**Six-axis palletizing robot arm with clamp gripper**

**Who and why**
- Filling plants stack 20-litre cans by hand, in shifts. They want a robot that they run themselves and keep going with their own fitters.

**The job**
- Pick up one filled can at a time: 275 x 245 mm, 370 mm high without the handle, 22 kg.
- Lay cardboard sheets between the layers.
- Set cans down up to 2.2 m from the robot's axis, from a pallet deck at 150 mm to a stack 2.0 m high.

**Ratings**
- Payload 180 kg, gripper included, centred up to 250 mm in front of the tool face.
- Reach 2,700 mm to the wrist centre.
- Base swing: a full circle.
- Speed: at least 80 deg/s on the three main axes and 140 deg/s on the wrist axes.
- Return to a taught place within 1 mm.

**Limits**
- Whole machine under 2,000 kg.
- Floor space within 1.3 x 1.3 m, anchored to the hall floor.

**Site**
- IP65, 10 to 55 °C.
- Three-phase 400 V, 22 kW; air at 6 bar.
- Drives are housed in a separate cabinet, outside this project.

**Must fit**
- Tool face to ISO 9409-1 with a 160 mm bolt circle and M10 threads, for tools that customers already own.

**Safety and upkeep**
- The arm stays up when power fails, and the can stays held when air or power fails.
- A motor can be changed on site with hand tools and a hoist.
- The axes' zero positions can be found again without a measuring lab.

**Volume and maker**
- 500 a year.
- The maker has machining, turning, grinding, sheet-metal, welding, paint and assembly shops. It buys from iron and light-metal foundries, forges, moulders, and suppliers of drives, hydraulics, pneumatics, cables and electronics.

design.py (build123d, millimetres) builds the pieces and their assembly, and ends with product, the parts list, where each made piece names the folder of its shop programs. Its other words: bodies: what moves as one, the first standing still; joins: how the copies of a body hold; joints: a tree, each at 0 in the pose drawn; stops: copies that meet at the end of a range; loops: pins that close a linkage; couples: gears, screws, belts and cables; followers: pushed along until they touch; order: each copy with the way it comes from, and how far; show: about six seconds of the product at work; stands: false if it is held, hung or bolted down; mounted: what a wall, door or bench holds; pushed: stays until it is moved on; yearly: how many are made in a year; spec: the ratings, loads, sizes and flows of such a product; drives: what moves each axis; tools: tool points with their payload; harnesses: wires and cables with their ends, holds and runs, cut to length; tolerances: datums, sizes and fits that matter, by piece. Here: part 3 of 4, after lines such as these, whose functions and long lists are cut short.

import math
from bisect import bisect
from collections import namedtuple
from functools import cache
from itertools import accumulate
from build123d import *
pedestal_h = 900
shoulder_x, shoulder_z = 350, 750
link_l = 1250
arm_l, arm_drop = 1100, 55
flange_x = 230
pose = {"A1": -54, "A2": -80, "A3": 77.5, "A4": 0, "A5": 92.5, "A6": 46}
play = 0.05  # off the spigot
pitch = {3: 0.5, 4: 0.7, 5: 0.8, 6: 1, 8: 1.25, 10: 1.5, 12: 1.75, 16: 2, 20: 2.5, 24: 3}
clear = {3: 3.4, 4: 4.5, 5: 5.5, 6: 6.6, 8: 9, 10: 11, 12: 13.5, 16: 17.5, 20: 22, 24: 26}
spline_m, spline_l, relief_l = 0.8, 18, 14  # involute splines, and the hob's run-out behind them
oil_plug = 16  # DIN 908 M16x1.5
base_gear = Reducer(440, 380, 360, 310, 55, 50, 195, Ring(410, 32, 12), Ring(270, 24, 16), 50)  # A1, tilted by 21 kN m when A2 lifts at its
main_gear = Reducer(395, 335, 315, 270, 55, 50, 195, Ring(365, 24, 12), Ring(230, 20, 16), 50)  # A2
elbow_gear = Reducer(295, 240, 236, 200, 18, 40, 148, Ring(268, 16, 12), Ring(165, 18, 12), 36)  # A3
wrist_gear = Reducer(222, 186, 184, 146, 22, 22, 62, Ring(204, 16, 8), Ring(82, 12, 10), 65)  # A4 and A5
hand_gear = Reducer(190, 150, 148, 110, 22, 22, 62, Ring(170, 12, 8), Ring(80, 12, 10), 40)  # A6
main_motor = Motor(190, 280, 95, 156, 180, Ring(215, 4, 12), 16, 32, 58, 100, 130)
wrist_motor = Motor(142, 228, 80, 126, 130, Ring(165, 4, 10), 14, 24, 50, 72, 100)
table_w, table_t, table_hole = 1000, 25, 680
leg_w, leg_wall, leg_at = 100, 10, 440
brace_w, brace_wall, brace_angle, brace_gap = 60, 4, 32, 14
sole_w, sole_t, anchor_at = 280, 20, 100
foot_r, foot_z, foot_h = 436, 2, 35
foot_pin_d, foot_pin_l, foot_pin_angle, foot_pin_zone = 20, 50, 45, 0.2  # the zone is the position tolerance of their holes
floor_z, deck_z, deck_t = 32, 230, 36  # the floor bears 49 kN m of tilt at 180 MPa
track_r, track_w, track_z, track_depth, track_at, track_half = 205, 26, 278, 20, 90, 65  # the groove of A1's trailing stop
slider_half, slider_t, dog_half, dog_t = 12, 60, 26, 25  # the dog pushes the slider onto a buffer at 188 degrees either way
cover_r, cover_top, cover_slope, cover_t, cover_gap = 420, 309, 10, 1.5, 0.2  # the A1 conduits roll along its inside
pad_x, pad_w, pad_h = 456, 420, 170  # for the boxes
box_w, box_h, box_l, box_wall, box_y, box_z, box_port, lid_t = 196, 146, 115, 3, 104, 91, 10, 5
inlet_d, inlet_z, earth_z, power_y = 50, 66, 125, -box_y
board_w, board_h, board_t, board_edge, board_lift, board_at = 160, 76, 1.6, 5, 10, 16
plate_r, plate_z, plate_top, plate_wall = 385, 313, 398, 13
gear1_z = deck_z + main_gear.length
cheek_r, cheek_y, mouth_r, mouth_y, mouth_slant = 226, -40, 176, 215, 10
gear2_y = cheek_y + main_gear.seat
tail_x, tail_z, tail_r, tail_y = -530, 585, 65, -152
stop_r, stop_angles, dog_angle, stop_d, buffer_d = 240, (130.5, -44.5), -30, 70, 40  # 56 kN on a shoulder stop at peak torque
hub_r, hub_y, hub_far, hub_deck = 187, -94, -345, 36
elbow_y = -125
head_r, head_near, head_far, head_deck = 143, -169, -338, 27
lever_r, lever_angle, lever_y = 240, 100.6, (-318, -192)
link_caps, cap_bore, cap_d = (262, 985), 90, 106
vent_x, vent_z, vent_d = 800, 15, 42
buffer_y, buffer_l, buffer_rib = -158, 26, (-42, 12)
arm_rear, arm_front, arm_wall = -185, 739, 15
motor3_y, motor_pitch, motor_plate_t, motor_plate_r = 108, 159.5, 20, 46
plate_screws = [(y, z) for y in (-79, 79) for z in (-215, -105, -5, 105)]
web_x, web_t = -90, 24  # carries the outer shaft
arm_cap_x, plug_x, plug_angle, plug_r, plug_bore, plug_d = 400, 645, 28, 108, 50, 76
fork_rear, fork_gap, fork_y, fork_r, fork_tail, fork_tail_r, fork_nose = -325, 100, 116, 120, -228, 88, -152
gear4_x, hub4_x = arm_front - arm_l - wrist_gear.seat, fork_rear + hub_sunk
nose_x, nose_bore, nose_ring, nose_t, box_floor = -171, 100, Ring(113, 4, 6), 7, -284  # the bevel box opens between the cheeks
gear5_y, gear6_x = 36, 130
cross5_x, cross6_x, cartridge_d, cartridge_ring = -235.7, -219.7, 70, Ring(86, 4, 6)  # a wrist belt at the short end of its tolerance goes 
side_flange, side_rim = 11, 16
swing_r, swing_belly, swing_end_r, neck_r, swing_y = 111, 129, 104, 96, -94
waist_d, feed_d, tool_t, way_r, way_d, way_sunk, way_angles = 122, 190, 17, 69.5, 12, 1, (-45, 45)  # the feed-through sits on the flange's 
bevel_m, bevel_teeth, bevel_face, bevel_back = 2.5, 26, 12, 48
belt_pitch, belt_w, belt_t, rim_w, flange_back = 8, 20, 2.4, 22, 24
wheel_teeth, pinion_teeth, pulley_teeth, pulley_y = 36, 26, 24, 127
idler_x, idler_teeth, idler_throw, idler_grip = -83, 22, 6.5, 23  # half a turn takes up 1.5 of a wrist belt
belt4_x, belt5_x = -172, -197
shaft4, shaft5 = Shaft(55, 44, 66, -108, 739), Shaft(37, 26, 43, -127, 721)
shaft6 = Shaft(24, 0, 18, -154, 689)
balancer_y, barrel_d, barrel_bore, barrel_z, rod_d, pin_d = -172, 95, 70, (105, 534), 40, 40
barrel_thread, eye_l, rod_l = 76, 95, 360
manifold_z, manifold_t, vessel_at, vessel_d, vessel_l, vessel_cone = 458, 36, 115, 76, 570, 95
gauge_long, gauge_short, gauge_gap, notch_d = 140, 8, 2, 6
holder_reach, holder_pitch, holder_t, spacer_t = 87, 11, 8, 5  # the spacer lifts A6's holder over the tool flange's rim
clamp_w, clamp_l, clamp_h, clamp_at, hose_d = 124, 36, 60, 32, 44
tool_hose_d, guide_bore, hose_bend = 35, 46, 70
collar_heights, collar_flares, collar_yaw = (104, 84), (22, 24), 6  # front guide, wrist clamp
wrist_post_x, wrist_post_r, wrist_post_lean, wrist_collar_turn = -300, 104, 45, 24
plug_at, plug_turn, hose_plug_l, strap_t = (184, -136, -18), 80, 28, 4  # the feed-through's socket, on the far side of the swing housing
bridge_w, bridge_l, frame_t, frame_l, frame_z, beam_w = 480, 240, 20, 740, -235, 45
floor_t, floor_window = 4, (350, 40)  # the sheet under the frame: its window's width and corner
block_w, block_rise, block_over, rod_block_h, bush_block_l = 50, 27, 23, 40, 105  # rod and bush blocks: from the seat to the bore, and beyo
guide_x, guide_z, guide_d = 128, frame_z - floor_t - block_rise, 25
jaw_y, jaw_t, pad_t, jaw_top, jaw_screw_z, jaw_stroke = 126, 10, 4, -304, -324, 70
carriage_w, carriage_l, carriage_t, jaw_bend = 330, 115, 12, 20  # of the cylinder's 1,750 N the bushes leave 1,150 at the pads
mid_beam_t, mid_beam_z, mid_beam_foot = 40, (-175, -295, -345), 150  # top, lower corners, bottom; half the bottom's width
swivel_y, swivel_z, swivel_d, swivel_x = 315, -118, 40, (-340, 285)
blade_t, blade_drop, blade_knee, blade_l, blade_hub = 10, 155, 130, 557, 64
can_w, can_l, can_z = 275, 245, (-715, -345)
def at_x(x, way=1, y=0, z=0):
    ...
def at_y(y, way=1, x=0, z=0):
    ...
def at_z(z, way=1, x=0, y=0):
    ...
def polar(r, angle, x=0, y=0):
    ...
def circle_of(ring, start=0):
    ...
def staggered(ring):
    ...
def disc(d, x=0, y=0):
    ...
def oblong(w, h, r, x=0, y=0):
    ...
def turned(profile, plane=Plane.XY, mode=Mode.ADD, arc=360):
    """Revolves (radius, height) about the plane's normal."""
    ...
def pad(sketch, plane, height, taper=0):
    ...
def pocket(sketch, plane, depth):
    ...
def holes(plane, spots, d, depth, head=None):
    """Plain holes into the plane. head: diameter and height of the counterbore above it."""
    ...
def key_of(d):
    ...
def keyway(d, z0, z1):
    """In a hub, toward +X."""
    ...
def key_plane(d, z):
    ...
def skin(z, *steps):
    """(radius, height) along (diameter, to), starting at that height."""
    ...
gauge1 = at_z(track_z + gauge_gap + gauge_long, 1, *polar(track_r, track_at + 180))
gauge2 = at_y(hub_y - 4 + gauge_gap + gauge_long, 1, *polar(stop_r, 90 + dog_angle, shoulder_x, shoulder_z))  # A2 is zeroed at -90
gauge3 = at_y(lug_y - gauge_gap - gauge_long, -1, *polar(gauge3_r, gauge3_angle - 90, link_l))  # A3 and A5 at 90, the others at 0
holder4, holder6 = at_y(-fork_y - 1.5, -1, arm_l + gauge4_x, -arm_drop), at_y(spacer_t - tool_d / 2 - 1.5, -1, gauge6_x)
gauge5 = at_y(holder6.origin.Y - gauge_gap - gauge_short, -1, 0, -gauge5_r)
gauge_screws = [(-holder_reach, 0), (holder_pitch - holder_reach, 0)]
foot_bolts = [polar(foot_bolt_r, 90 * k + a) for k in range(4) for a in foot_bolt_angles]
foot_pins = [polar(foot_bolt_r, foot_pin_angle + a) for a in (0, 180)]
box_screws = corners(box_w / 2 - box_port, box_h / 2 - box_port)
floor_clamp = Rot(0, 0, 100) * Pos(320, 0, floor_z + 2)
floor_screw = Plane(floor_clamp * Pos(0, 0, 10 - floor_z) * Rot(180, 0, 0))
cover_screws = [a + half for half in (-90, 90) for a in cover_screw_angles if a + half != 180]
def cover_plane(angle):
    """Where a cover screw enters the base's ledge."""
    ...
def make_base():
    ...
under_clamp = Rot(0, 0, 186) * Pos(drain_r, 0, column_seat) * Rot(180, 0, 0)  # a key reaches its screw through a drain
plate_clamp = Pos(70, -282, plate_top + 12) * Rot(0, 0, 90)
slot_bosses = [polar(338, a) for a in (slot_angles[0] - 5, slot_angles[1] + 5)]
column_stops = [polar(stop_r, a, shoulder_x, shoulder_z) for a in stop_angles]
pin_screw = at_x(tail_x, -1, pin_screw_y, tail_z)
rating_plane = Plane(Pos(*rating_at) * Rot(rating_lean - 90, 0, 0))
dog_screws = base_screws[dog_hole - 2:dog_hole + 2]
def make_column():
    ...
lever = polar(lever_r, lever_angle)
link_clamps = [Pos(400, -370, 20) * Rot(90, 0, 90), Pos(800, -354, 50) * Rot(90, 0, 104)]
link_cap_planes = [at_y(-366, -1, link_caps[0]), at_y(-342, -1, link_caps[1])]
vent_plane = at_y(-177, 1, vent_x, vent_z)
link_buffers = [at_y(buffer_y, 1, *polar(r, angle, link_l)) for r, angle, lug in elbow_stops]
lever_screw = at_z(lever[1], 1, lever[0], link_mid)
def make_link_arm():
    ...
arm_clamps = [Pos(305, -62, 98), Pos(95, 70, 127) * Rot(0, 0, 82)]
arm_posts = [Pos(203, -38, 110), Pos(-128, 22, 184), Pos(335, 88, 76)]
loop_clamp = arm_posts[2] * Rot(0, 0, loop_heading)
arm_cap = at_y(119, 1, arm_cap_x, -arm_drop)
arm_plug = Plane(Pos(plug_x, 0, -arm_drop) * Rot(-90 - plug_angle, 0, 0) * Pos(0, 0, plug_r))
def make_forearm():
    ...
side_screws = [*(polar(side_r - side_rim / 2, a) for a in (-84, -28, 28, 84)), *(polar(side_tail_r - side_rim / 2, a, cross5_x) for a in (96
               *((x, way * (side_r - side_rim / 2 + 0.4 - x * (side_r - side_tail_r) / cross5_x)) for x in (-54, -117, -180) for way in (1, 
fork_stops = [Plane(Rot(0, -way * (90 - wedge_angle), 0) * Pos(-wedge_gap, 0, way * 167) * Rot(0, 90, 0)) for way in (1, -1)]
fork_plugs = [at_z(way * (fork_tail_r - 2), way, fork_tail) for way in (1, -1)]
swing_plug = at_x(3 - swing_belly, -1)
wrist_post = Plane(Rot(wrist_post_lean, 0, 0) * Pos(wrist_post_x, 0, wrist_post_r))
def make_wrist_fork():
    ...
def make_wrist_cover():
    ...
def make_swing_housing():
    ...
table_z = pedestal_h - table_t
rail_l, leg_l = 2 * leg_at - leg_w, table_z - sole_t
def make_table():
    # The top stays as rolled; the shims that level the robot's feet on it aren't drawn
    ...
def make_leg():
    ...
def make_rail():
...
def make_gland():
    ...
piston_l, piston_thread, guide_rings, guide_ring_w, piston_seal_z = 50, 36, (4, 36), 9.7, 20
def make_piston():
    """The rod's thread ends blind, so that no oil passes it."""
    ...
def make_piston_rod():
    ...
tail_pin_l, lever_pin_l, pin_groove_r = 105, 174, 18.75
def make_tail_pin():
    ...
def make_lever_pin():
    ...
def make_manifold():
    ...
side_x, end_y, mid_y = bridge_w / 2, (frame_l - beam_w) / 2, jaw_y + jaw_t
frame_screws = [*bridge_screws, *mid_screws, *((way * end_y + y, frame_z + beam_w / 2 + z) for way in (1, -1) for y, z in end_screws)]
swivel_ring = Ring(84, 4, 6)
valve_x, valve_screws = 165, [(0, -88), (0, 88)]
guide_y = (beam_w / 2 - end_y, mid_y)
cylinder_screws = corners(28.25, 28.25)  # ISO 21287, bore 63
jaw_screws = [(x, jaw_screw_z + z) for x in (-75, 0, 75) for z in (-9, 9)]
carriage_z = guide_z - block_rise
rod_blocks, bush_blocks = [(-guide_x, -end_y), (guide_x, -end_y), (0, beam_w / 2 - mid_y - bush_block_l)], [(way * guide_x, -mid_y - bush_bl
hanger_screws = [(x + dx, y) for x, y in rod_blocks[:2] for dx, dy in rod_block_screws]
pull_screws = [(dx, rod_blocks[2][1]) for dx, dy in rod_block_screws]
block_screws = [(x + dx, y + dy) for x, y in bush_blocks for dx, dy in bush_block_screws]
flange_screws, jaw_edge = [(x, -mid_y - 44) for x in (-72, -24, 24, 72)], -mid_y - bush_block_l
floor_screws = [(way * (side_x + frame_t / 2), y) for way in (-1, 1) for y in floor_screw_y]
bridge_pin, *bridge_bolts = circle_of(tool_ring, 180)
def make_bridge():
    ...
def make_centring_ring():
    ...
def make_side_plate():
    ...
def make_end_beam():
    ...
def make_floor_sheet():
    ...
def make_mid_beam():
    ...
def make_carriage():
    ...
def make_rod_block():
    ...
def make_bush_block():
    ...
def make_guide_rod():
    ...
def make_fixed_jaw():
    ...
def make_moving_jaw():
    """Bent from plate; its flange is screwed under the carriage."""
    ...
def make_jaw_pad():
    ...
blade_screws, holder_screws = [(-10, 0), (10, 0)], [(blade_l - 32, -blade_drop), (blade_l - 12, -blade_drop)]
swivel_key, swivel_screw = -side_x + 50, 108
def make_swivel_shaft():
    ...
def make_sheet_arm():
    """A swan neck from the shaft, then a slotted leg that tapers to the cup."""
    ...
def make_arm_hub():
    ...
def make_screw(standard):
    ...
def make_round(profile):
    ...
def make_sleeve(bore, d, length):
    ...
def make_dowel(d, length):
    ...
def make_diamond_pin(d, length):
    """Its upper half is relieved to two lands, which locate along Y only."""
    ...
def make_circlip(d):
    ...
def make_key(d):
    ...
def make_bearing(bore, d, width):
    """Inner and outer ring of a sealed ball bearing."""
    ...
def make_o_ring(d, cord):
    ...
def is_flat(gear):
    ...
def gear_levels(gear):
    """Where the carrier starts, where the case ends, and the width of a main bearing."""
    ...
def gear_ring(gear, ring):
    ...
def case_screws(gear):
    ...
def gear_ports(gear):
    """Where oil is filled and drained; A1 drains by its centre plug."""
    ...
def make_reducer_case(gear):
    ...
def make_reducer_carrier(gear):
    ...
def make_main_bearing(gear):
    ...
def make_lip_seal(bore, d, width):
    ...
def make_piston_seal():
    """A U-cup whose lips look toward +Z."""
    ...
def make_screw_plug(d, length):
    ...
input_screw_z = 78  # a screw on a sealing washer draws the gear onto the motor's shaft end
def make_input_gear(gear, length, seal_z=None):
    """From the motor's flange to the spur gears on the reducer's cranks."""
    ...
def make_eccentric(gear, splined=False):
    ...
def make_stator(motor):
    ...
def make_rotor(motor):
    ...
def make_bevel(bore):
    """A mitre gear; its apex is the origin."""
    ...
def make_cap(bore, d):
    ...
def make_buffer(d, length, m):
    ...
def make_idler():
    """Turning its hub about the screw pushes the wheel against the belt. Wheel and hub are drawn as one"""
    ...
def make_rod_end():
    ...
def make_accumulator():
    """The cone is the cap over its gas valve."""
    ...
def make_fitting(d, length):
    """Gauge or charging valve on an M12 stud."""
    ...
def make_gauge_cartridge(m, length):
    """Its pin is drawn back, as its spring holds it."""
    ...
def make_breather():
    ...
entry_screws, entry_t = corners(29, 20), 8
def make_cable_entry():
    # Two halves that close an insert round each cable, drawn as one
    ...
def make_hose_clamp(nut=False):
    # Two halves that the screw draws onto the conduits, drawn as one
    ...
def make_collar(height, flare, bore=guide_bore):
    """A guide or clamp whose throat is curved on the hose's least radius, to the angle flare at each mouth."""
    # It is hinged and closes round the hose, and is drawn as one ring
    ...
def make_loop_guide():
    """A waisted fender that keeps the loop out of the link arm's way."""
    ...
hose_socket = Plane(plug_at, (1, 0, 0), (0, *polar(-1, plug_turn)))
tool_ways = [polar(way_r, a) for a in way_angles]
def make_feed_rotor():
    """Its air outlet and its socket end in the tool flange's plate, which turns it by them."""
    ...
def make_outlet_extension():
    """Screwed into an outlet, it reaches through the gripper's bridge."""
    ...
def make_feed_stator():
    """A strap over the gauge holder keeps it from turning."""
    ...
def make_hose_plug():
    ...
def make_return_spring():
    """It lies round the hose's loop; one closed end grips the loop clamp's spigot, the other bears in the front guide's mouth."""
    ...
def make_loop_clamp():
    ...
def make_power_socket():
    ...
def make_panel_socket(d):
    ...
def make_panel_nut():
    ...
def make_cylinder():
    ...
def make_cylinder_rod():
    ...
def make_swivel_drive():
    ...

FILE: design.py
def make_swivel_hub():
    with BuildPart() as p:
        turned([(swivel_d / 2, 2), (27, 2), (27, 20), (34, 20), (34, 80), (27, 80), (27, swivel_screw + 7), (swivel_d / 2, swivel_screw + 7)])
        keyway(swivel_d, 2, swivel_screw + 7)
        holes(at_y(27, 1, 0, swivel_screw), [(0, 0)], 6, 8)
    return p.part


def make_cup_holder():
    with BuildPart() as p:
        pad(oblong(44, 28, 3, blade_l - 20, -blade_drop), Plane.XY, 22)
        turned([(0, 0), *skin(0, (20, 8), (16, 22), (20, 26), (12, 36)), (0, 36)], at_x(blade_l, 1, -blade_drop, 11))
        holes(at_z(22), holder_screws, clear[6], 22)
    return p.part


def make_suction_cup():
    return make_round([(5.8, 0), (14, 0), (14, 8), (24, 14), (15, 21), (25, 32), (23, 32), (12, 21), (20, 14), (5.8, 10)])


def make_valve_terminal():
    with BuildPart() as p:
        pad(oblong(90, 200, 4), at_z(0, -1), 22)
        for k in range(-2, 3):
            pad(oblong(84, 26, 3, 0, 29 * k), at_z(-22, -1), 30)
        holes(Plane.XY, valve_screws, clear[6], 22)
    return p.part


def make_jerrycan():
    with BuildPart() as p:
        pad(oblong(can_w, can_l, 45), at_z(can_z[0]), can_z[1] - can_z[0])
        fillet(p.edges().group_by(Axis.Z)[-1], 40)
        fillet(p.edges().group_by(Axis.Z)[0], 20)
        pocket(oblong(can_w - 16, can_l - 16, 40), at_z(can_z[1] - 25), can_z[1] - can_z[0] - 35)
        pad(oblong(130, 70, 18, -25, can_z[1]) - oblong(96, 38, 8, -25, can_z[1]), at_y(14, -1), 28)
        pad(disc(62, 78), at_z(can_z[1] - 10), 40)
    return p.part


# ---------------------------------------------------------------- Places

def on(frame, plane, spots=((0, 0),)):
    return [frame * plane.location * Pos(*p) for p in spots]


def up(z):
    return Pos(0, 0, z)


def point(frame, *xyz):
    return [round(v, 3) for v in (frame * Pos(*xyz or (0, 0, 0))).position]


def toward(frame, *xyz):
    return [round(v, 6) for v in ((frame * Pos(*xyz or (0, 0, 1))).position - frame.position).normalized()]


FLIP, ALONG, HALF_TOOTH = Rot(180, 0, 0), at_x(0).location, Rot(0, 0, 180 / bevel_teeth)
BASE = up(pedestal_h) * Rot(0, 0, -90)
COLUMN = BASE * Rot(0, 0, pose["A1"])
LINK = COLUMN * Pos(shoulder_x, 0, shoulder_z) * Rot(0, pose["A2"], 0)
ARM = LINK * Pos(link_l, 0, 0) * Rot(0, pose["A3"], 0)
WRIST = ARM * Pos(arm_l, 0, -arm_drop)
FORK = WRIST * Rot(pose["A4"], 0, 0)
SWING = FORK * Rot(0, pose["A5"], 0)
TOOL = SWING * Rot(pose["A6"], 0, 0)
GRIP = TOOL * Pos(flange_x, 0, 0) * Rot(0, -90, 0) * Rot(0, 0, 180)

gears = [base_gear, main_gear, elbow_gear, wrist_gear, wrist_gear, hand_gear]
gear_planes = [at_z(gear1_z, -1), at_y(gear2_y, -1), at_y(elbow_y + elbow_gear.seat, -1), at_x(gear4_x), at_y(gear5_y), at_x(gear6_x)]
CASE = [f * p.location for f, p in zip((COLUMN, COLUMN * Pos(shoulder_x, 0, shoulder_z), ARM, WRIST, SWING, SWING), gear_planes)]
HUB = [f * p.location for f, p in zip((BASE, LINK, LINK * Pos(link_l, 0, 0), FORK, FORK, TOOL), gear_planes)]
ROTOR = [CASE[0], CASE[1], ARM * at_y(motor3_y, -1).location, *(ARM * at_x(arm_rear - motor_plate_t, 1, 0, z).location for z in motor_rows)]
MOTOR = [f * Rot(0, 0, 90 if k < 3 else -90) for k, f in enumerate(ROTOR)]
SHAFT = ARM * Pos(0, 0, -arm_drop) * ALONG
NOSE, INPUT5, INPUT6 = FORK * ALONG, FORK * at_y(0).location, SWING * ALONG
CARTRIDGE = [*(FORK * at_y(0, way, x).location for way, x in ((1, cross5_x), (-1, cross6_x), (-1, 0))), INPUT6 * Rot(0, 0, 45)]
CROSS = [CARTRIDGE[0] * HALF_TOOTH, CARTRIDGE[1] * HALF_TOOTH, SWING * at_y(0, -1).location * HALF_TOOTH, INPUT6]
SIDE = [FORK * at_y(way * fork_y, way).location for way in (1, -1)]
IDLER = [f * Pos(*idler_at()) for f in SIDE]
WRIST_PULLEY = [*(f * up(pulley_y + rim_w) * FLIP for f in CROSS[:2]), *(f * up(pulley_y) for f in (CROSS[2], INPUT5))]  # each belt has a flange on either side
PULLEY = {"A4 motor pulley": ARM * at_x(belt4_x + belt_w + 1, -1, 0, motor_rows[0]).location, "A5 motor pulley": ARM * at_x(belt5_x + belt_w + 1, -1, 0, motor_rows[1]).location}

tail_at, lever_at = (COLUMN * Pos(tail_x, balancer_y, tail_z)).position, (LINK * Pos(lever[0], balancer_y, lever[1])).position
span = (lever_at - tail_at).length
BARREL = Plane(tail_at, Plane(COLUMN).y_dir, lever_at - tail_at).location
ROD, GLAND, MANIFOLD = BARREL * up(span - eye_l - rod_l), BARREL * up(barrel_z[1]) * FLIP, BARREL * up(manifold_z)
PISTON, FOOT = ROD * up(-piston_l), BARREL * up(barrel_z[0])

BOX = [BASE * Plane((-pad_x, y, box_z), (0, -1, 0), (-1, 0, 0)).location for y in (power_y, -power_y)]
LID = [f * up(box_l + lid_t) for f in BOX]
BOARD = LID[1] * Pos(0, board_at, -board_lift) * Rot(0, 180, 0)
CLAMP = [BASE * floor_clamp, COLUMN * under_clamp, COLUMN * plate_clamp, *(LINK * p for p in link_clamps), *(ARM * p for p in arm_clamps)]
COLLAR = [ARM * arm_posts[0] * Rot(0, 0, -collar_yaw), FORK * wrist_post.location * Rot(0, 0, -wrist_collar_turn)]
LOOP, HOSE_PLUG = ARM * loop_clamp, SWING * hose_socket.location
SWIVEL = [GRIP * Rot(0, 0, turn) * at_x(0, 1, -swivel_y, swivel_z).location for turn in (0, 180)]
BLADE = [f * up(z) for f in SWIVEL for z in (swivel_x[0] - blade_t, swivel_x[1])]
OUTBOARD = (-1, 1, -1, 1)  # of each sheet arm, along its shaft
CUP = [f * up(blade_t if side > 0 else -22) for f, side in zip(BLADE, OUTBOARD)]
CARRIAGE = GRIP * up(carriage_z)
ROD_BLOCK = [*(GRIP * Pos(*p, frame_z - floor_t) * FLIP for p in rod_blocks[:2]), CARRIAGE * Pos(*rod_blocks[2])]
JAW = [GRIP * Rot(0, 0, turn) * at_y(mid_y, -1).location for turn in (0, 180)]
CYLINDER, VALVES = GRIP * at_y(mid_y + mid_beam_t, 1, 0, guide_z).location, GRIP * Pos(valve_x, 0, -frame_t)
QUARTERS = [Rot(0, 0, 90 * k) for k in range(4)]
ENTRY = [BASE * at_x(-pad_x, -1, y, inlet_z).location for y in (power_y, -power_y)]
SLIDER, DOG = BASE * up(track_z - track_depth) * Rot(0, 0, track_at), CASE[0] * up(base_gear.seat + base_gear.flange_t)
buffer_half = math.degrees(math.asin(track_w / 2 / track_r))
slider_travel = round(track_half - 2 * buffer_half - slider_half, 2)
HOLDER = [ARM * holder4.location, SWING * holder6.offset(spacer_t).location]
GAUGE = [COLUMN * gauge1.location, COLUMN * gauge2.location, LINK * gauge3.location, HOLDER[0] * up(holder_t), FORK * gauge5.location, HOLDER[1] * up(holder_t)]
PLUG = [*(f * p.location for f, gear in zip(CASE, gears) for p in gear_ports(gear)), *(FORK * p.location for p in fork_plugs), SWING * swing_plug.location]


def case_ring(k):
    gear = gears[k]
    return on(CASE[k], at_z(gear.seat + gear.flange_t - (0 if is_flat(gear) else 13)), case_screws(gear))


def hub_ring(k, grip):
    return on(HUB[k], at_z(gears[k].length + grip), gear_ring(gears[k], gears[k].hub_ring))


def motor_ring(motor, *ks):
    return [p for k in ks for p in on(MOTOR[k], at_z(-motor.flange_t, -1), staggered(motor.ring))]


def sliding_ring(washer):
    """The screws of the A4 and A5 motors, which stand in the plate while the motors slide."""
    return [p for z in motor_seats[:2] for p in on(ARM, at_x(arm_rear - motor_plate_t - wrist_motor.flange_t - washer, -1, 0, z), staggered(wrist_motor.ring))]


def bearing_pair(frames, gear):
    start, end, w = gear_levels(gear)
    return [f * up(z + 0.05) for f in frames for z in (start, end - 8 - w)]


def set_screw(frame, shaft_d, z, length=6):
    return frame * at_y(shaft_d / 2 + length, 1, 0, z).location


screw_sets = {  # standard, body, places. Cap screws are 12.9, in aluminium tightened as 8.8, and foot bolts 10.9; all go in with medium thread lock, but for the earth and board screws
    "Foot bolt": ("ISO4017 M24x60", "base", on(BASE, at_z(foot_h), foot_bolts)),
    "Base cover screw": ("ISO7380 M6x12", "base", [BASE * cover_plane(a).offset(cover_t).location for a in cover_screws]),
    "Box screw": ("ISO4762 M6x130", "base", [p for f in LID for p in on(f, Plane.XY, box_screws)]),
    "Board screw": ("ISO4762 M3x6", "base", on(BOARD, at_z(board_t), board_screws)),
    "Socket screw": ("ISO4762 M4x10", "base", on(LID[0], at_z(5), power_screws)),
    "Earth screw": ("ISO4762 M6x12", "base", on(BASE, at_x(-pad_x - 1.6, -1, power_y, earth_z))),
    "Entry screw": ("ISO4762 M5x16", "base", [p for f in ENTRY for p in on(f, at_z(entry_t), entry_screws)]),
    "A1 hub screw": ("ISO4762 M16x60", "base", hub_ring(0, deck_t)),
    "A1 case screw": ("ISO4762 M12x55", "column", case_ring(0)),
    "Dog screw": ("ISO4762 M12x90", "column", on(DOG, at_z(dog_t), dog_screws)),
    "A2 case screw": ("ISO4762 M12x55", "column", case_ring(1)),
    "Column motor screw": ("ISO4762 M12x35", "column", motor_ring(main_motor, 0, 1)),
    "Slot cover screw": ("ISO4762 M8x25", "column", on(COLUMN, at_z(plate_top + 12 + slot_cover_t), slot_bosses)),
    "A2 hub screw": ("ISO4762 M16x60", "link", hub_ring(1, hub_deck)),
    "A3 hub screw": ("ISO4762 M12x45", "link", hub_ring(2, head_deck)),
    "A3 case screw": ("ISO4762 M12x60", "arm", case_ring(2)),
    "A3 motor screw": ("ISO4762 M12x35", "arm", motor_ring(main_motor, 2)),
    "Motor plate screw": ("ISO4762 M8x30", "arm", on(ARM, at_x(arm_rear - motor_plate_t + 9, -1), [(y, -z) for y, z in plate_screws])),
    "Wrist motor screw": ("ISO4762 M10x30", "arm", motor_ring(wrist_motor, 5)),
    "Belt motor screw": ("ISO4762 M8x35", "arm", sliding_ring(1.6)),
    "A4 case screw": ("ISO4762 M8x45", "arm", case_ring(3)),
    "A4 hub screw": ("ISO4762 M10x55", "fork", hub_ring(3, box_floor - hub4_x)),
    "Nose screw": ("ISO4762 M6x16", "fork", on(NOSE, at_z(nose_x + nose_t), staggered(nose_ring))),
    "Gauge screw": ("ISO4762 M5x16", "arm", on(HOLDER[0], at_z(holder_t), gauge_screws)),
    "Strap screw": ("ISO4762 M5x25", "swing", on(HOLDER[1], at_z(holder_t + strap_t), gauge_screws)),
    "A5 hub screw": ("ISO4762 M10x35", "fork", hub_ring(4, fork_y - gear5_y - wrist_gear.length)),
    "Cartridge screw": ("ISO4762 M6x16", ["fork"] * 12 + ["swing"] * 4, [p for f in CARTRIDGE for p in on(f, at_z(cartridge_top), circle_of(cartridge_ring))]),
    "Wrist cover screw": ("ISO4762 M6x20", "fork", [p for f in SIDE for p in on(f, at_z(side_flange), side_screws)]),
    "A5 case screw": ("ISO4762 M8x40", "swing", case_ring(4)),
    "A6 case screw": ("ISO4762 M8x45", "swing", case_ring(5)),
    "A6 hub screw": ("ISO4762 M10x35", "tool", hub_ring(5, flange_x - 20 - tool_back)),
    "Tool screw": ("ISO4762 M10x35", "tool", [GRIP * Pos(x, y, -frame_t) * FLIP for x, y in bridge_bolts]),
    "Frame screw": ("ISO4762 M8x40", "tool", [GRIP * at_x(way * (side_x + frame_t), way, y, z).location for way in (-1, 1) for y, z in frame_screws]),
    "Guide screw": ("ISO4762 M10x60", "tool", [GRIP * at_y(y, way, x, guide_z).location for y, way in ((-frame_l / 2, -1), (mid_y + mid_beam_t, 1)) for x in (-guide_x, guide_x)]),
    "Cylinder screw": ("ISO4762 M8x55", "tool", on(CYLINDER, at_z(-mid_beam_t, -1), cylinder_screws)),
    "Valve screw": ("ISO4762 M6x35", "tool", on(VALVES, at_z(-22, -1), valve_screws)),
    "Swivel drive screw": ("ISO4762 M6x30", "tool", [p for f in SWIVEL for p in on(f, at_z(-side_x - frame_t, -1), circle_of(swivel_ring, 45))]),
    "Back plate screw": ("ISO4762 M8x25", "tool", on(JAW[0], at_z(jaw_t), jaw_screws)),
    "Hanger screw": ("ISO4762 M8x65", "tool", on(GRIP, at_z(frame_z + beam_w), hanger_screws)),
    "Floor sheet screw": ("ISO7380 M6x16", "tool", [GRIP * Pos(*p, frame_z - floor_t) * FLIP for p in floor_screws]),
    "Block screw": ("ISO4762 M6x25", "jaw", [CARRIAGE * Pos(*p, -carriage_t) * FLIP for p in block_screws]),
    "Carriage screw": ("ISO4762 M8x25", "jaw", [CARRIAGE * Pos(*p, -carriage_t - jaw_t) * FLIP for p in flange_screws]),
    "Pull screw": ("ISO4762 M8x40", "jaw", [CARRIAGE * Pos(*p, -carriage_t - jaw_t) * FLIP for p in pull_screws]),
    "Rod screw": ("ISO4762 M10x60", "jaw", on(GRIP, at_y(jaw_edge, -1, 0, guide_z))),
    "Sheet arm screw": ("ISO4762 M8x35", ["sheet arms 1"] * 4 + ["sheet arms 2"] * 4,
                        [p for f in SWIVEL for z, way in zip(swivel_x, (-1, 1)) for p in on(f, at_z(z + 2 * way * blade_t, way), blade_screws)]),
    "Holder screw": ("ISO4762 M6x30", ["sheet arms 1"] * 4 + ["sheet arms 2"] * 4, [f * at_z(11 + 11 * side, side, *p).location for f, side in zip(CUP, OUTBOARD) for p in holder_screws]),
    "Input screw": ("ISO4762 M10x40", ["A1 rotor", "A2 rotor", "A3 rotor"], [f * up(input_screw_z + 1.5) for f in ROTOR[:3]]),
    "Idler screw": ("ISO4762 M8x35", "fork", [f * up(idler_grip) for f in IDLER]),
    "Hub screw": ("ISO4026 M6x6", ["A4 rotor", "A6 shaft", "sheet arms 1", "sheet arms 2"],
                  [set_screw(PULLEY["A4 motor pulley"], wrist_motor.shaft_d, pulley_sizes["A4 motor pulley"].screw[1]),
                   set_screw(SHAFT, wrist_motor.shaft_d, coupling_x + coupling_screw), *(set_screw(f, swivel_d - play, swivel_screw - side_x) for f in SWIVEL)]),
    "Pulley screw": ("ISO4026 M4x6", ["A5 cross", "A6 cross", "A6 bend", "A5 input", "A5 rotor"],
                     [*(set_screw(f, 20, rim_w / 2) for f in WRIST_PULLEY), set_screw(PULLEY["A5 motor pulley"], wrist_motor.shaft_d, rim_w / 2)]),
    "Pin screw": ("ISO4026 M12x20", ["column", "link"], [f * p.offset(pin_groove_r + 20).location for f, p in ((COLUMN, pin_screw), (LINK, lever_screw))]),
    "Floor clamp screw": ("ISO4762 M10x80", "base", [BASE * floor_screw.location]),
    "Clamp screw": ("ISO4762 M10x60", ["column", "column", "link", "link", "arm", "arm"], [f * up(clamp_h - 14) for f in CLAMP[1:]]),
}
cross_bodies = ("A5 cross", "A6 cross", "A6 bend", "A6 input")
keys = [  # frame, place along the shaft, body, shaft
    *((CROSS[k], z, body, f"Cross shaft-{k + 1}") for k, body in enumerate(cross_bodies) for z in (bevel_key, pulley_key)),
    *((INPUT5, z, "A5 input", "A5 input shaft-1") for z in (input5_key, pulley_key)), (NOSE, cross6_x + bevel_key, "A6 shaft", "A6 stub-1")]
small_bearings = [*(f * up(z) for f in CARTRIDGE for z in cartridge_bearings), NOSE * up(bearing6_x), INPUT5 * up(cartridge_bearings[1])]
BEARING4, BEARING5, NESTED, INNER = SHAFT * up(web_x), NOSE * up(bearing5_x), SHAFT * up(belt4_x + 4), NOSE * up(stub5_x + 1)
SWING_SEAT = SWING * at_y(swing_y).location


def screws(name):
    standard, body, places = screw_sets[name]
    return [place * make_screw(standard) for place in places]


if __name__ == "__main__":
    leg, rail, brace, sole, base_cover, box = make_leg(), make_rail(), make_brace(), make_sole(), make_base_cover(), make_box()
    wrist_case, wrist_carrier = make_reducer_case(wrist_gear), make_reducer_carrier(wrist_gear)
    output_bearing, output_seal = {g: make_main_bearing(g) for g in gears}, {g: make_lip_seal(g.hub_d, g.hub_d + 20, 7) for g in gears}
    oil_screw, centre_plug, shaft_seal = make_screw_plug(oil_plug, 12), make_screw_plug(main_gear.input_d + 2, 16), make_lip_seal(20, 35.2, 7)
    long_gauge, short_gauge, gauge_holder = make_gauge_cartridge(12, gauge_long), make_gauge_cartridge(8, gauge_short), make_gauge_holder()
    main_stator, main_rotor, wrist_stator, wrist_rotor = make_stator(main_motor), make_rotor(main_motor), make_stator(wrist_motor), make_rotor(wrist_motor)
    main_brake, wrist_brake = (make_sleeve(m.shaft_d + 0.4, m.rotor_d + 13.6, 36) for m in (main_motor, wrist_motor))
    main_resolver, wrist_resolver = (make_sleeve(m.shaft_d + 0.6, 56, 18) for m in (main_motor, wrist_motor))
    cartridge, cross_shaft, wrist_pulley, wrist_cover = make_cartridge(), make_cross_shaft(), make_wrist_pulley(), make_wrist_cover()
    bevel, key, arm_belt = make_bevel(20), make_key(20), make_belt(wheel_teeth, pinion_teeth, motor_pitch)
    b3006, b6004, b6014, b6803, b6910, b6913 = (make_bearing(*size) for size in ((30, 55, 19), (20, 42, 12), (70, 110, 20), (17, 26, 5), (50, 72, 12), (65, 90, 13)))
    rod_end, accumulator, o_ring, hose_clamp, cap = make_rod_end(), make_accumulator(), make_o_ring(67.6, 3), make_hose_clamp(), make_cap(cap_bore, cap_d)
    side_plate, end_beam, guide_rod, jaw_pad, swivel_shaft = make_side_plate(), make_end_beam(), make_guide_rod(), make_jaw_pad(), make_swivel_shaft()
    sheet_arm, cup_holder, suction_cup, swivel_drive, swivel_hub = make_sheet_arm(), make_cup_holder(), make_suction_cup(), make_swivel_drive(), make_swivel_hub()
    assembly = Compound(children=[
        BASE * make_base(),  # Base-1
        BASE * up(-table_t) * make_table(),  # Table-1
        *[q * Pos(leg_at, leg_at, 0) * sole for q in QUARTERS],  # Sole
        *[q * Pos(leg_at, leg_at, sole_t) * leg for q in QUARTERS],  # Leg
        *[q * at_x(-rail_l / 2, 1, leg_at, table_z - leg_w / 2).location * rail for q in QUARTERS],  # Rail
        *[q * Pos(0, leg_at, table_z - leg_w) * h * Pos(brace_top, 0, 0) * Rot(0, 180 - brace_angle, 0) * brace for q in QUARTERS for h in QUARTERS[::2]],  # Brace
        BASE * Pos(*foot_pins[0], -table_t) * make_dowel(foot_pin_d, foot_pin_l),  # Foot pin-1
        BASE * Pos(*foot_pins[1], -table_t) * Rot(0, 0, foot_pin_angle) * make_diamond_pin(foot_pin_d, foot_pin_l),  # Diamond pin-1
        *[BASE * h * base_cover for h in QUARTERS[::-2]],  # Base cover
        *[f * box for f in BOX],  # Box
        LID[0] * up(-lid_t) * make_power_lid(),  # Power lid-1
        LID[1] * up(-lid_t) * make_data_lid(),  # Data lid-1
        LID[0] * make_power_socket(),  # Power socket-1
        *[p * make_panel_socket(23) for p in on(LID[1], Plane.XY, panel_spots[:2])],  # Data socket
        LID[1] * Pos(*panel_spots[2]) * make_panel_socket(18),  # Air inlet-1
        *[p * make_panel_nut() for p in on(LID[1], at_z(-lid_t - 4), panel_spots)],  # Panel nut
        *[p * make_sleeve(3, 4.2, board_lift) for p in on(BOARD, at_z(-board_lift), board_screws)],  # Standoff
        BOARD * make_resolver_board(),  # Resolver board-1
        BASE * at_x(-pad_x, -1, power_y, earth_z).location * make_sleeve(6.4, 12, 1.6),  # Earth washer-1
        *[f * make_cable_entry() for f in ENTRY],  # Cable entry
        SLIDER * make_stop_slider(),  # Stop slider-1
        *[SLIDER * Pos(*polar(track_r, way * (track_half - buffer_half))) * make_sleeve(6, track_w - 0.1, track_depth) for way in (-1, 1)],  # Stop buffer
        DOG * make_stop_dog(),  # Stop dog-1
        COLUMN * make_column(),  # Column-1
        COLUMN * up(plate_top + 12) * make_slot_cover(),  # Slot cover-1
        COLUMN * rating_plane.location * make_rating_plate(),  # Rating plate-1
        LINK * make_link_arm(),  # Link arm-1
        ARM * make_forearm(),  # Forearm-1
        ARM * at_x(arm_rear, -1).location * make_motor_plate(),  # Motor plate-1
        *[p * make_sleeve(8.4, 16, 1.6) for p in sliding_ring(0)],  # Motor washer
        FORK * make_wrist_fork(),  # Wrist fork-1
        NOSE * make_nose_lid(),  # Nose lid-1
        INPUT5 * make_input_flange(),  # Input flange-1
        *[f * wrist_cover for f in SIDE],  # Wrist cover
        SWING * make_swing_housing(),  # Swing housing-1
        TOOL * ALONG * make_tool_flange(),  # Tool flange-1
        CASE[0] * make_reducer_case(base_gear),  # Base reducer case-1
        HUB[0] * make_reducer_carrier(base_gear),  # Base reducer carrier-1
        ROTOR[0] * make_input_gear(base_gear, 170),  # Base input gear-1
        *[p * output_bearing[base_gear] for p in bearing_pair(CASE[:1], base_gear)],  # Base output bearing
        CASE[0] * up(base_gear.length - 17) * output_seal[base_gear],  # Base output seal-1
        CASE[0] * up(18) * FLIP * make_lip_seal(48, 62, 8),  # Base input seal-1
        CASE[1] * make_reducer_case(main_gear),  # Main reducer case-1
        HUB[1] * make_reducer_carrier(main_gear),  # Main reducer carrier-1
        ROTOR[1] * make_input_gear(main_gear, 170),  # Main input gear-1
        *[p * output_bearing[main_gear] for p in bearing_pair(CASE[1:2], main_gear)],  # Main output bearing
        CASE[1] * up(main_gear.length - 17) * output_seal[main_gear],  # Main output seal-1
        CASE[1] * up(18) * FLIP * make_lip_seal(48, 62, 8),  # Main input seal-1
        CASE[2] * make_reducer_case(elbow_gear),  # Elbow reducer case-1
        HUB[2] * make_reducer_carrier(elbow_gear),  # Elbow reducer carrier-1
        ROTOR[2] * make_input_gear(elbow_gear, 340, motor3_y - elbow_y - elbow_gear.seat),  # Elbow input gear-1
        *[p * output_bearing[elbow_gear] for p in bearing_pair(CASE[2:3], elbow_gear)],  # Elbow output bearing
        CASE[2] * up(elbow_gear.length - 17) * output_seal[elbow_gear],  # Elbow output seal-1
        CASE[2] * FLIP * make_lip_seal(38, 52, 7),  # Elbow input seal-1
        *[f * wrist_case for f in CASE[3:5]],  # Wrist reducer case
        *[f * wrist_carrier for f in HUB[3:5]],  # Wrist reducer carrier
        CASE[3] * make_eccentric(wrist_gear, splined=True),  # Splined eccentric-1
        HUB[4] * make_eccentric(wrist_gear),  # Wrist eccentric-1
        *[p * output_bearing[wrist_gear] for p in bearing_pair(CASE[3:5], wrist_gear)],  # Wrist output bearing
        *[f * up(wrist_gear.length - 14) * output_seal[wrist_gear] for f in CASE[3:5]],  # Wrist output seal
        CASE[5] * make_reducer_case(hand_gear),  # Hand reducer case-1
        HUB[5] * make_reducer_carrier(hand_gear),  # Hand reducer carrier-1
        CASE[5] * make_eccentric(hand_gear),  # Hand eccentric-1
        *[p * output_bearing[hand_gear] for p in bearing_pair(CASE[5:], hand_gear)],  # Hand output bearing
        CASE[5] * up(hand_gear.length - 14) * output_seal[hand_gear],  # Hand output seal-1
        CASE[3] * up(8) * FLIP * make_lip_seal(65, 80.2, 8),  # A4 input seal-1
        CASE[3] * up(seal5_x - gear4_x) * FLIP * make_lip_seal(land5_d, 55.2, 7),  # A5 stub seal-1
        NOSE * up(seal6_x) * FLIP * make_lip_seal(17, 26.2, 5),  # A6 stub seal-1
        *[f * up(shaft_seal_y) * shaft_seal for f in (*CARTRIDGE[:3], INPUT5)],  # Shaft seal
        SWING_SEAT * up(7) * FLIP * make_lip_seal(cartridge_d, 110.2, 7),  # Swing seal-1
        *[f * up(main_gear.length) * centre_plug for f in HUB[:2]],  # Centre plug
        HUB[2] * up(elbow_gear.length) * make_screw_plug(elbow_gear.input_d + 2, 16),  # Elbow plug-1
        *[f * oil_screw for f in PLUG],  # Oil plug
        *[f * up(input_screw_z) * make_sleeve(10.2, 16, 1.5) for f in ROTOR[:3]],  # Sealing washer
        *[f * main_stator for f in MOTOR[:3]],  # Main stator
        *[f * main_rotor for f in ROTOR[:3]],  # Main rotor
        *[f * up(main_motor.rear_l - main_motor.length - 36) * main_brake for f in MOTOR[:3]],  # Main brake
        *[f * up(20 - main_motor.length) * main_resolver for f in MOTOR[:3]],  # Main resolver
        *[f * wrist_stator for f in MOTOR[3:]],  # Wrist stator
        *[f * wrist_rotor for f in ROTOR[3:]],  # Wrist rotor
        *[f * up(wrist_motor.rear_l - wrist_motor.length - 36) * wrist_brake for f in MOTOR[3:]],  # Wrist brake
        *[f * up(20 - wrist_motor.length) * wrist_resolver for f in MOTOR[3:]],  # Wrist resolver
        SHAFT * make_a4_shaft(),  # A4 shaft-1
        SHAFT * make_a5_shaft(),  # A5 shaft-1
        SHAFT * make_a6_shaft(),  # A6 shaft-1
        SHAFT * up(shaft5.end - spline_l - relief_l) * make_a5_sleeve(),  # A5 sleeve-1
        SHAFT * up(shaft6.end - spline_l - relief_l) * make_a6_sleeve(),  # A6 sleeve-1
        NOSE * make_a5_stub(),  # A5 stub-1
        NOSE * make_a6_stub(),  # A6 stub-1
        SHAFT * up(belt4_x - 1) * make_a4_pulley(),  # A4 pulley-1
        SHAFT * up(belt5_x - 1) * make_a5_pulley(),  # A5 pulley-1
        PULLEY["A4 motor pulley"] * make_a4_motor_pulley(),  # A4 motor pulley-1
        PULLEY["A5 motor pulley"] * make_a5_motor_pulley(),  # A5 motor pulley-1
        *[SHAFT * up(x) * Rot(0, 0, turn) * arm_belt for x, turn in ((belt4_x, 90), (belt5_x, -90))],  # Arm belt
        SHAFT * up(coupling_x) * make_coupling(),  # Coupling-1
        FORK * at_x(cross5_x, -1).location * make_bevel(30),  # Tube bevel gear-1
        *[f * bevel for f in (*CROSS, NOSE * up(cross6_x))],  # Bevel gear
        *[f * cartridge for f in CARTRIDGE],  # Cartridge
        *[f * cross_shaft for f in CROSS],  # Cross shaft
        *[f * wrist_pulley for f in WRIST_PULLEY],  # Wrist pulley
        *[f * make_idler() for f in IDLER],  # Idler
        *[f * up(bevel_back) * make_sleeve(20.1, 26, 1) for f in (*CROSS, NOSE * up(cross6_x))],  # Shim
        *[f * up(z + 0.05) * make_circlip(20) for f in CROSS for z in (gear_clip, cartridge_top)],  # Gear circlip
        NOSE * up(tube_clip + 0.05) * make_circlip(30),  # Tube circlip-1
        BEARING5 * up(19) * make_sleeve(30.1, 37, 3),  # Tube shim-1
        CARTRIDGE[0] * up(pulley_y + 1) * make_belt(pulley_teeth, pulley_teeth, -cross5_x),  # A5 belt-1
        CARTRIDGE[1] * up(pulley_y + 1) * make_belt(pulley_teeth, pulley_teeth, -cross6_x),  # A6 belt-1
        INPUT5 * make_a5_input_shaft(),  # A5 input shaft-1
        *[f * key_plane(20, z).location * key for f, z, *_ in keys],  # Key
        NOSE * key_plane(30, cross5_x - bevel_key).location * make_key(30),  # Stub key-1
        SHAFT * key_plane(shaft6.d, shaft6_key).location * make_key(shaft6.d),  # Coupling key-1
        *[p * b6004[0] for p in small_bearings],  # Bearing 6004 inner
        *[p * b6004[1] for p in small_bearings],  # Bearing 6004 outer
        BEARING5 * b3006[0],  # Bearing 3006 inner-1
        BEARING5 * b3006[1],  # Bearing 3006 outer-1
        INNER * b6803[0],  # Bearing 6803 inner-1
        INNER * b6803[1],  # Bearing 6803 outer-1
        BEARING4 * b6913[0],  # Bearing 6913 inner-1
        BEARING4 * b6913[1],  # Bearing 6913 outer-1
        NESTED * b6910[0],  # Bearing 6910 inner-1
        NESTED * b6910[1],  # Bearing 6910 outer-1
        SWING_SEAT * up(8) * b6014[0],  # Bearing 6014 inner-1
        SWING_SEAT * up(8) * b6014[1],  # Bearing 6014 outer-1
        *[f * p.location * cap for f, p in ((LINK, link_cap_planes[0]), (LINK, link_cap_planes[1]), (ARM, arm_cap))],  # Cap
        ARM * arm_plug.location * make_cap(plug_bore, plug_d),  # Small cap-1
        LINK * vent_plane.location * make_cap(vent_d, vent_d + 8),  # Vent cap-1
        *[COLUMN * at_y(cheek_y, -1, x, z).location * make_buffer(stop_d, 95, 24) for x, z in column_stops],  # Shoulder buffer
        *[LINK * p.location * make_buffer(buffer_d, buffer_l, 20) for p in link_buffers],  # Elbow buffer
        *[FORK * p.location * make_buffer(35, 10, 8) for p in fork_stops],  # Wrist buffer
        *[f * long_gauge for f in GAUGE[:3]],  # Gauge cartridge
        *[f * short_gauge for f in GAUGE[3:]],  # Wrist gauge cartridge
        *[f * gauge_holder for f in HOLDER],  # Gauge holder
        SWING * holder6.location * make_gauge_spacer(),  # Gauge spacer-1
        BARREL * make_barrel(),  # Barrel-1
        FOOT * make_cylinder_foot(),  # Cylinder foot-1

        *[p * make_breather() for p in on(FOOT, at_z(-10, -1), [breather_at])],  # Breather
        GLAND * make_gland(),  # Gland-1
        ROD * make_piston_rod(),  # Piston rod-1
        PISTON * make_piston(),  # Piston-1
        PISTON * up(piston_seal_z) * make_piston_seal(),  # Piston seal-1
        *[PISTON * up(z + 0.1) * make_sleeve(67, barrel_bore - 0.06, guide_ring_w - 0.2) for z in guide_rings],  # Guide ring
        *[f * up(34) * o_ring for f in (FOOT, GLAND)],  # O-ring
        GLAND * up(rod_seal_z + 8) * FLIP * make_lip_seal(rod_d, 50.4, 8),  # Rod seal-1
        GLAND * up(bush_z) * make_sleeve(rod_d + 0.08, 44.06, 20),  # Rod bush-1
        GLAND * up(wiper_z) * make_lip_seal(rod_d, 50.2, 7),  # Wiper-1
        *[p * rod_end for p in (BARREL, BARREL * up(span) * FLIP)],  # Rod end
        MANIFOLD * make_manifold(),  # Manifold-1
        *[MANIFOLD * Pos(*p) * FLIP * accumulator for p in vessel_spots],  # Accumulator
        MANIFOLD * at_x(-manifold_r, -1, 0, port_z).location * make_fitting(50, 34),  # Pressure gauge-1
        MANIFOLD * at_y(manifold_r, 1, 0, port_z).location * make_fitting(14, 20),  # Charging valve-1
        COLUMN * at_y(balancer_y - 20, 1, tail_x, tail_z).location * make_tail_pin(),  # Tail pin-1
        LINK * at_y(lever_y[0], 1, *lever).location * make_lever_pin(),  # Lever pin-1
        LINK * at_y(lever_y[0] + lever_pin_l - 7.7, 1, *lever).location * make_circlip(pin_d),  # Circlip-1
        CLAMP[0] * make_hose_clamp(nut=True),  # Floor clamp-1
        *[f * hose_clamp for f in CLAMP[1:]],  # Hose clamp
        COLLAR[0] * make_collar(collar_heights[0], collar_flares[0]),  # Front collar-1
        ARM * arm_posts[1] * make_loop_guide(),  # Loop guide-1
        SWING * make_feed_stator(),  # Feed-through stator-1
        TOOL * ALONG * make_feed_rotor(),  # Feed-through rotor-1
        GRIP * Pos(*tool_ways[0], way_sunk) * FLIP * make_outlet_extension(),  # Air extension-1
        GRIP * Pos(*tool_ways[1], way_sunk) * FLIP * make_outlet_extension(),  # Bus extension-1
        HOSE_PLUG * make_hose_plug(),  # Hose plug-1
        LOOP * make_loop_clamp(),  # Loop clamp-1
        ARM * make_return_spring(),  # Return spring-1
        COLLAR[1] * make_collar(collar_heights[1], collar_flares[1], tool_hose_d),  # Wrist collar-1
        GRIP * make_bridge(),  # Bridge-1
        GRIP * up(-6) * make_centring_ring(),  # Centring ring-1
        GRIP * Pos(*bridge_pin, -10) * make_dowel(10, 24),  # Tool pin-1
        *[GRIP * at_x(x).location * side_plate for x in (-side_x - frame_t, side_x)],  # Side plate
        *[GRIP * Pos(0, y, frame_z + beam_w / 2) * end_beam for y in (-end_y, end_y)],  # End beam
        GRIP * at_y(mid_y + mid_beam_t, -1).location * make_mid_beam(),  # Mid beam-1
        GRIP * up(frame_z - floor_t) * make_floor_sheet(),  # Floor sheet-1
        *[GRIP * at_y(guide_y[0], 1, x, guide_z).location * guide_rod for x in (-guide_x, guide_x)],  # Guide rod
        CARRIAGE * up(-carriage_t) * make_carriage(),  # Carriage-1
        *[f * make_rod_block() for f in ROD_BLOCK],  # Rod block
        *[CARRIAGE * Pos(*p) * make_bush_block() for p in bush_blocks],  # Bush block
        *[GRIP * at_y(-mid_y - y, -1, x, guide_z).location * make_sleeve(guide_d + 0.1, 32.06, 30) for y in (0, bush_block_l - 30) for x in (-guide_x, guide_x)],  # Guide bush
        JAW[0] * make_fixed_jaw(),  # Fixed jaw-1
        GRIP * make_moving_jaw(),  # Moving jaw-1
        *[f * up(jaw_t) * jaw_pad for f in JAW],  # Jaw pad
        CYLINDER * make_cylinder(),  # Air cylinder-1
        CYLINDER * make_cylinder_rod(),  # Air cylinder rod-1
        VALVES * make_valve_terminal(),  # Valve terminal-1
        *[f * swivel_shaft for f in SWIVEL],  # Swivel shaft
        *[f * key_plane(swivel_d, swivel_key).location * make_key(swivel_d) for f in SWIVEL],  # Swivel key
        *[f * up(-side_x) * swivel_drive for f in SWIVEL],  # Swivel drive
        *[f * up(-side_x) * swivel_hub for f in SWIVEL],  # Swivel hub
        *[GRIP * at_x(x, 1, y, swivel_z).location * make_sleeve(swivel_d + 0.05, swivel_d + 4.06, frame_t) for x in (-side_x - frame_t, side_x) for y in (-swivel_y, swivel_y)],  # Swivel bush
        *[f * sheet_arm for f in BLADE],  # Sheet arm
        *[f * up(side * blade_t) * make_arm_hub() for f, side in zip(BLADE, OUTBOARD)],  # Arm hub
        *[f * cup_holder for f in CUP],  # Cup holder
        *[f * at_x(blade_l + 26, 1, -blade_drop, 11).location * suction_cup for f in CUP],  # Suction cup
        GRIP * make_jerrycan(),  # Jerrycan-1
        *screws("Foot bolt"),  # Foot bolt
        *screws("Base cover screw"),  # Base cover screw
        *screws("Box screw"),  # Box screw
        *screws("Board screw"),  # Board screw
        *screws("Socket screw"),  # Socket screw
        *screws("Earth screw"),  # Earth screw
        *screws("A1 hub screw"),  # A1 hub screw
        *screws("A1 case screw"),  # A1 case screw
        *screws("A2 case screw"),  # A2 case screw
        *screws("Column motor screw"),  # Column motor screw
        *screws("Slot cover screw"),  # Slot cover screw
        *screws("A2 hub screw"),  # A2 hub screw
        *screws("A3 hub screw"),  # A3 hub screw
        *screws("A3 case screw"),  # A3 case screw
        *screws("A3 motor screw"),  # A3 motor screw
        *screws("Motor plate screw"),  # Motor plate screw
        *screws("Wrist motor screw"),  # Wrist motor screw
        *screws("Belt motor screw"),  # Belt motor screw
        *screws("Entry screw"),  # Entry screw
        *screws("Dog screw"),  # Dog screw
        *screws("Nose screw"),  # Nose screw
        *screws("Gauge screw"),  # Gauge screw
        *screws("Floor clamp screw"),  # Floor clamp screw
        *screws("Strap screw"),  # Strap screw
        *screws("A4 hub screw"),  # A4 hub screw
        *screws("A4 case screw"),  # A4 case screw
        *screws("A5 hub screw"),  # A5 hub screw
        *screws("Cartridge screw"),  # Cartridge screw
        *screws("Wrist cover screw"),  # Wrist cover screw
        *screws("A5 case screw"),  # A5 case screw
        *screws("A6 case screw"),  # A6 case screw
        *screws("A6 hub screw"),  # A6 hub screw
        *screws("Tool screw"),  # Tool screw
        *screws("Frame screw"),  # Frame screw
        *screws("Guide screw"),  # Guide screw
        *screws("Cylinder screw"),  # Cylinder screw
        *screws("Valve screw"),  # Valve screw
        *screws("Swivel drive screw"),  # Swivel drive screw
        *screws("Back plate screw"),  # Back plate screw
        *screws("Carriage screw"),  # Carriage screw
        *screws("Hanger screw"),  # Hanger screw
        *screws("Floor sheet screw"),  # Floor sheet screw
        *screws("Block screw"),  # Block screw
        *screws("Pull screw"),  # Pull screw
        *screws("Rod screw"),  # Rod screw
        *screws("Sheet arm screw"),  # Sheet arm screw
        *screws("Holder screw"),  # Holder screw
        *screws("Input screw"),  # Input screw
        *screws("Idler screw"),  # Idler screw
        *screws("Hub screw"),  # Hub screw
        *screws("Pulley screw"),  # Pulley screw
        *screws("Pin screw"),  # Pin screw
        *screws("Clamp screw"),  # Clamp screw
    ])


# ---------------------------------------------------------------- Pieces, bodies and order

def each(name, *numbers):
    return [f"{name}-{k}" for k in numbers]


def first(*names):
    return [f"{name}-1" for name in names]


def count(name, n):
    return each(name, *range(1, n + 1))


def thread(d, start, end, male=False, fine=None):
    return {"male": male, "d": d, "pitch": fine or pitch[d], "from": list(start), "to": list(end)}


def threads(spots, m, z0, z1):
    return [thread(m, (x, y, z0), (x, y, z1)) for x, y in spots]


def stud(m, length, fine=None):
    return [thread(m, (0, 0, 0), (0, 0, -length), True, fine)]


def hub_threads(gear):
    m, centre = gear.hub_ring.m, [] if is_flat(gear) else [thread(gear.input_d + 2, (0, 0, gear.length), (0, 0, gear.length - 18), fine=1.5)]
    return threads(gear_ring(gear, gear.hub_ring), m, gear.length, gear.length - 1.8 * m - 1) + centre


def case_threads(gear):
    ports = [thread(oil_plug, point(p.location), point(p.location, 0, 0, -16), fine=1.5) for p in gear_ports(gear)]
    return ports + ([] if gear is elbow_gear else threads(staggered(main_motor.ring), 12, 0, 20))


def made(material, finish, *names):
    return {name: {"folder": name.lower().replace(" ", "_"), "material": material, "finish": finish} for name in names}


def bought(name, finish, grams, tapping=None, **more):
    return {"bought": name, "finish": finish, "grams": grams, **({"threads": tapping} if tapping else {}), **more}


WHITE, BLACK, SLATE = "#f4f4f0 paint", "#17181a paint", "#2b3640 paint"
# Gear oil, ISO VG 150, goes in by the oil plugs: A1 4 l, A2 2.2 l, A3 1.1 l, A4 with the bevel box 1.0 l, the swing housing with A5 and A6 1.9 l
BASE_GEAR = "two-stage cycloidal reducer with motor flange, size 900, 201:1, 9000 N m, with taper-roller output bearings for 26 kN m of tilt"
MAIN_GEAR = "two-stage cycloidal reducer with motor flange, size 700, 201:1, 7000 N m, with angular-contact output bearings"
ELBOW_GEAR = "two-stage cycloidal reducer, size 380, 201:1, 3700 N m, with angular-contact output bearings"
WRIST_GEAR = "hollow-shaft cycloidal reducer, size 110, 89:1, 1080 N m, with angular-contact output bearings for 2900 N m of tilt"
HAND_GEAR = "cycloidal reducer, size 80, 89:1, 800 N m, with angular-contact output bearings for 2100 N m of tilt"
MAIN_MOTOR = "AC servomotor 400 V, 32 N m at 18 A standing, 5.4 kW at 3000 rpm, 3500 rpm at most, with resolver and 24 V brake 60 N m"
WRIST_MOTOR = "AC servomotor 400 V, 12 N m at 7.5 A standing, 2.8 kW at 3000 rpm, 3800 rpm at most, with resolver and 24 V brake 18 N m"
AIR_CYLINDER = "compact pneumatic cylinder ISO 21287, bore 63, stroke 80, 6 bar, long rod, with position switch"
FEED_THROUGH = "through-bore rotary feed-through, bore 122, with one air way for 10 bar and four slip rings for 24 V 2 A and CAN, IP65"
SWIVEL_DRIVE = "pneumatic vane actuator, 90 degrees, 20 N m at 6 bar, hollow shaft"

pieces = {
    **made("ductile iron", WHITE, "Base", "Column", "Link arm", "Wrist fork"),
    **made("aluminium A356", WHITE, "Forearm", "Wrist cover", "Swing housing"),
    **made("mild steel S235", SLATE, "Table", "Sole", "Leg", "Rail", "Brace"),
    **made("steel DC01", BLACK, "Base cover"),
    **made("mild steel S235", BLACK, "Slot cover", "Power lid", "Data lid"),
    **made("aluminium 6063-T6", BLACK, "Box"),
    **made("FR4", "green plastic", "Resolver board"),
    **made("aluminium 6061-T6", WHITE, "Motor plate"),
    **made("aluminium 5052-H32", "aluminium", "Rating plate", "Moving jaw", "Floor sheet"),
    **made("structural steel S355", "zinc steel", "Stop slider", "Stop dog"),
    **made("mild steel S235", WHITE, "Gauge holder", "Gauge spacer"),
    **made("steel C45", WHITE, "Nose lid"),
    **made("alloy steel 42CrMo4", "steel", "A5 stub", "A6 stub", "A5 sleeve", "A6 sleeve"),
    **made("alloy steel 42CrMo4", "blackened steel", "Tool flange", "Tail pin", "Lever pin"),
    **made("steel C45", "steel", "A4 shaft", "A5 shaft", "A6 shaft", "A4 pulley", "A5 pulley", "A4 motor pulley", "A5 motor pulley", "Wrist pulley",
           "Coupling", "Cartridge", "Cross shaft", "A5 input shaft", "Input flange"),
    **made("ductile iron", "steel", "Piston"),
    **made("ductile iron", BLACK, "Gland"),
    **made("structural steel S355", BLACK, "Barrel", "Cylinder foot", "Manifold"),
    **made("steel C45", "chrome", "Piston rod"),
    **made("aluminium 6061-T6", "aluminium", "Bridge", "Centring ring", "Side plate", "End beam", "Fixed jaw", "Swivel shaft", "Rod block"),
    **made("aluminium 6061-T6", "#4a4c48 paint", "Bush block", "Arm hub"),
    **made("aluminium 6061-T6", "#1b2040 paint", "Mid beam", "Carriage"),
    **made("aluminium 6061-T6", "#33488c paint", "Sheet arm"),
    **made("hardened shaft steel", "steel", "Guide rod"),
    **made("rubber NBR", "black rubber", "Jaw pad"),
    "Base reducer case": bought(BASE_GEAR, "#8d9194 paint", 50000, case_threads(base_gear)),
    "Base reducer carrier": bought(BASE_GEAR, "steel", 60000, hub_threads(base_gear)),
    "Base input gear": bought(BASE_GEAR, "steel", 1200),
    "Base output bearing": bought(BASE_GEAR, "steel", 3000),
    "Base output seal": bought(BASE_GEAR, "brown rubber", 70, material="rubber FKM"),
    "Base input seal": bought(BASE_GEAR, "brown rubber", 12, material="rubber FKM"),
    "Main reducer case": bought(MAIN_GEAR, "#8d9194 paint", 42000, case_threads(main_gear)),
    "Main reducer carrier": bought(MAIN_GEAR, "steel", 45000, hub_threads(main_gear)),
    "Main input gear": bought(MAIN_GEAR, "steel", 1200),
    "Main output bearing": bought(MAIN_GEAR, "steel", 2400),
    "Main output seal": bought(MAIN_GEAR, "brown rubber", 60, material="rubber FKM"),
    "Main input seal": bought(MAIN_GEAR, "brown rubber", 12, material="rubber FKM"),
    "Elbow reducer case": bought(ELBOW_GEAR, WHITE, 13000, case_threads(elbow_gear)),
    "Elbow reducer carrier": bought(ELBOW_GEAR, "steel", 26000, hub_threads(elbow_gear)),
    "Elbow input gear": bought(ELBOW_GEAR, "steel", 1900),
    "Elbow output bearing": bought(ELBOW_GEAR, "steel", 1700),
    "Elbow output seal": bought(ELBOW_GEAR, "brown rubber", 45, material="rubber FKM"),
    "Elbow input seal": bought(ELBOW_GEAR, "brown rubber", 9, material="rubber FKM"),
    "Wrist reducer case": bought(WRIST_GEAR, WHITE, 4500),
    "Wrist reducer carrier": bought(WRIST_GEAR, "steel", 5600, hub_threads(wrist_gear)),
    "Splined eccentric": bought(WRIST_GEAR, "steel", 550),
    "Wrist eccentric": bought(WRIST_GEAR, "steel", 1400),
    "Wrist output bearing": bought(WRIST_GEAR, "steel", 750),
    "Wrist output seal": bought(WRIST_GEAR, "brown rubber", 32, material="rubber FKM"),
    "Hand reducer case": bought(HAND_GEAR, WHITE, 3500),
    "Hand reducer carrier": bought(HAND_GEAR, "steel", 3350, hub_threads(hand_gear)),
    "Hand eccentric": bought(HAND_GEAR, "steel", 500),
    "Hand output bearing": bought(HAND_GEAR, "steel", 550),
    "Hand output seal": bought(HAND_GEAR, "brown rubber", 25, material="rubber FKM"),
    **{name: bought(f"rotary shaft seal DIN 3760 {size}, FKM", "brown rubber", grams, material="rubber FKM") for name, size, grams in (
        ("A4 input seal", "65 x 80 x 8", 20), ("A5 stub seal", "42 x 55 x 7", 10), ("A6 stub seal", "17 x 26 x 5", 3), ("Shaft seal", "20 x 35 x 7", 7), ("Swing seal", "70 x 110 x 7", 55))},
    "Centre plug": bought("screw plug DIN 908 M52x1.5 with sealing ring", "zinc steel", 320, stud(main_gear.input_d + 2, 16, 1.5)),
    "Elbow plug": bought("screw plug DIN 908 M38x1.5 with sealing ring", "zinc steel", 170, stud(elbow_gear.input_d + 2, 16, 1.5)),
    "Oil plug": bought("magnetic screw plug DIN 908 M16x1.5 with sealing ring", "blackened steel", 26, stud(oil_plug, 12, 1.5)),
    "Sealing washer": bought("bonded sealing washer M10", "zinc steel", 1),
    "Motor washer": {"bought": "ISO7089 M8"},
    "Main stator": bought(MAIN_MOTOR, BLACK, 17500),
    "Main rotor": bought(MAIN_MOTOR, "steel", 7500, threads([(0, 0)], 10, main_motor.shaft_l, main_motor.shaft_l - 24)),
    "Main brake": bought(MAIN_MOTOR, "steel", 2300),
    "Main resolver": bought(MAIN_MOTOR, "copper", 200),
    "Wrist stator": bought(WRIST_MOTOR, BLACK, 8500),
    "Wrist rotor": bought(WRIST_MOTOR, "steel", 3200),
    "Wrist brake": bought(WRIST_MOTOR, "steel", 1200),
    "Wrist resolver": bought(WRIST_MOTOR, "copper", 200),
    "Arm belt": bought("toothed belt HTD 568-8M-20, carbon cord", "black rubber", 60, material="rubber"),
    "A5 belt": bought("toothed belt HTD 664-8M-20, carbon cord", "black rubber", 70, material="rubber"),
    "A6 belt": bought("toothed belt HTD 632-8M-20, carbon cord", "black rubber", 67, material="rubber"),
    "Tube bevel gear": bought("mitre gear, module 2.5, 26 teeth, case-hardened, bore 30", "steel", 230),
    "Bevel gear": bought("mitre gear, module 2.5, 26 teeth, case-hardened, bore 20", "steel", 300),
    **{name: bought("parallel key DIN 6885 A {0}x{1}x{3}".format(*key_of(d)), "steel", grams)
       for name, d, grams in (("Key", 20, 5), ("Coupling key", shaft6.d, 9), ("Stub key", 30, 6), ("Swivel key", swivel_d, 28))},
    **{f"Bearing {size} {ring}": {"bought": f"BEARING {size}"} for size in (6004, 6803) for ring in ("inner", "outer")},
    **{f"Bearing {size} {ring}": bought(f"sealed ball bearing {size}-2RS", "steel", grams / 2) for size, grams in ((6014, 600), (6910, 130), (6913, 210)) for ring in ("inner", "outer")},
    **{f"Bearing 3006 {ring}": bought("open double-row angular-contact ball bearing 3006", "steel", 80) for ring in ("inner", "outer")},
    "Cap": bought("barbed rubber plug for a 90 bore", "black rubber", 65, material="rubber NBR"),
    "Small cap": bought("barbed rubber plug for a 50 bore", "black rubber", 32, material="rubber NBR"),
    "Vent cap": bought("barbed rubber plug for a 42 bore, with breather membrane", "black rubber", 16, material="rubber NBR"),
    "Cable entry": bought("split flanged conduit gland 43, with gasket and multi-cable sealing insert, IP66", "black plastic", 70, material="PA6"),
    "Idler": bought("tension idler 22-8M-20 with sealed bearings, on an eccentric hub", "steel", 330),
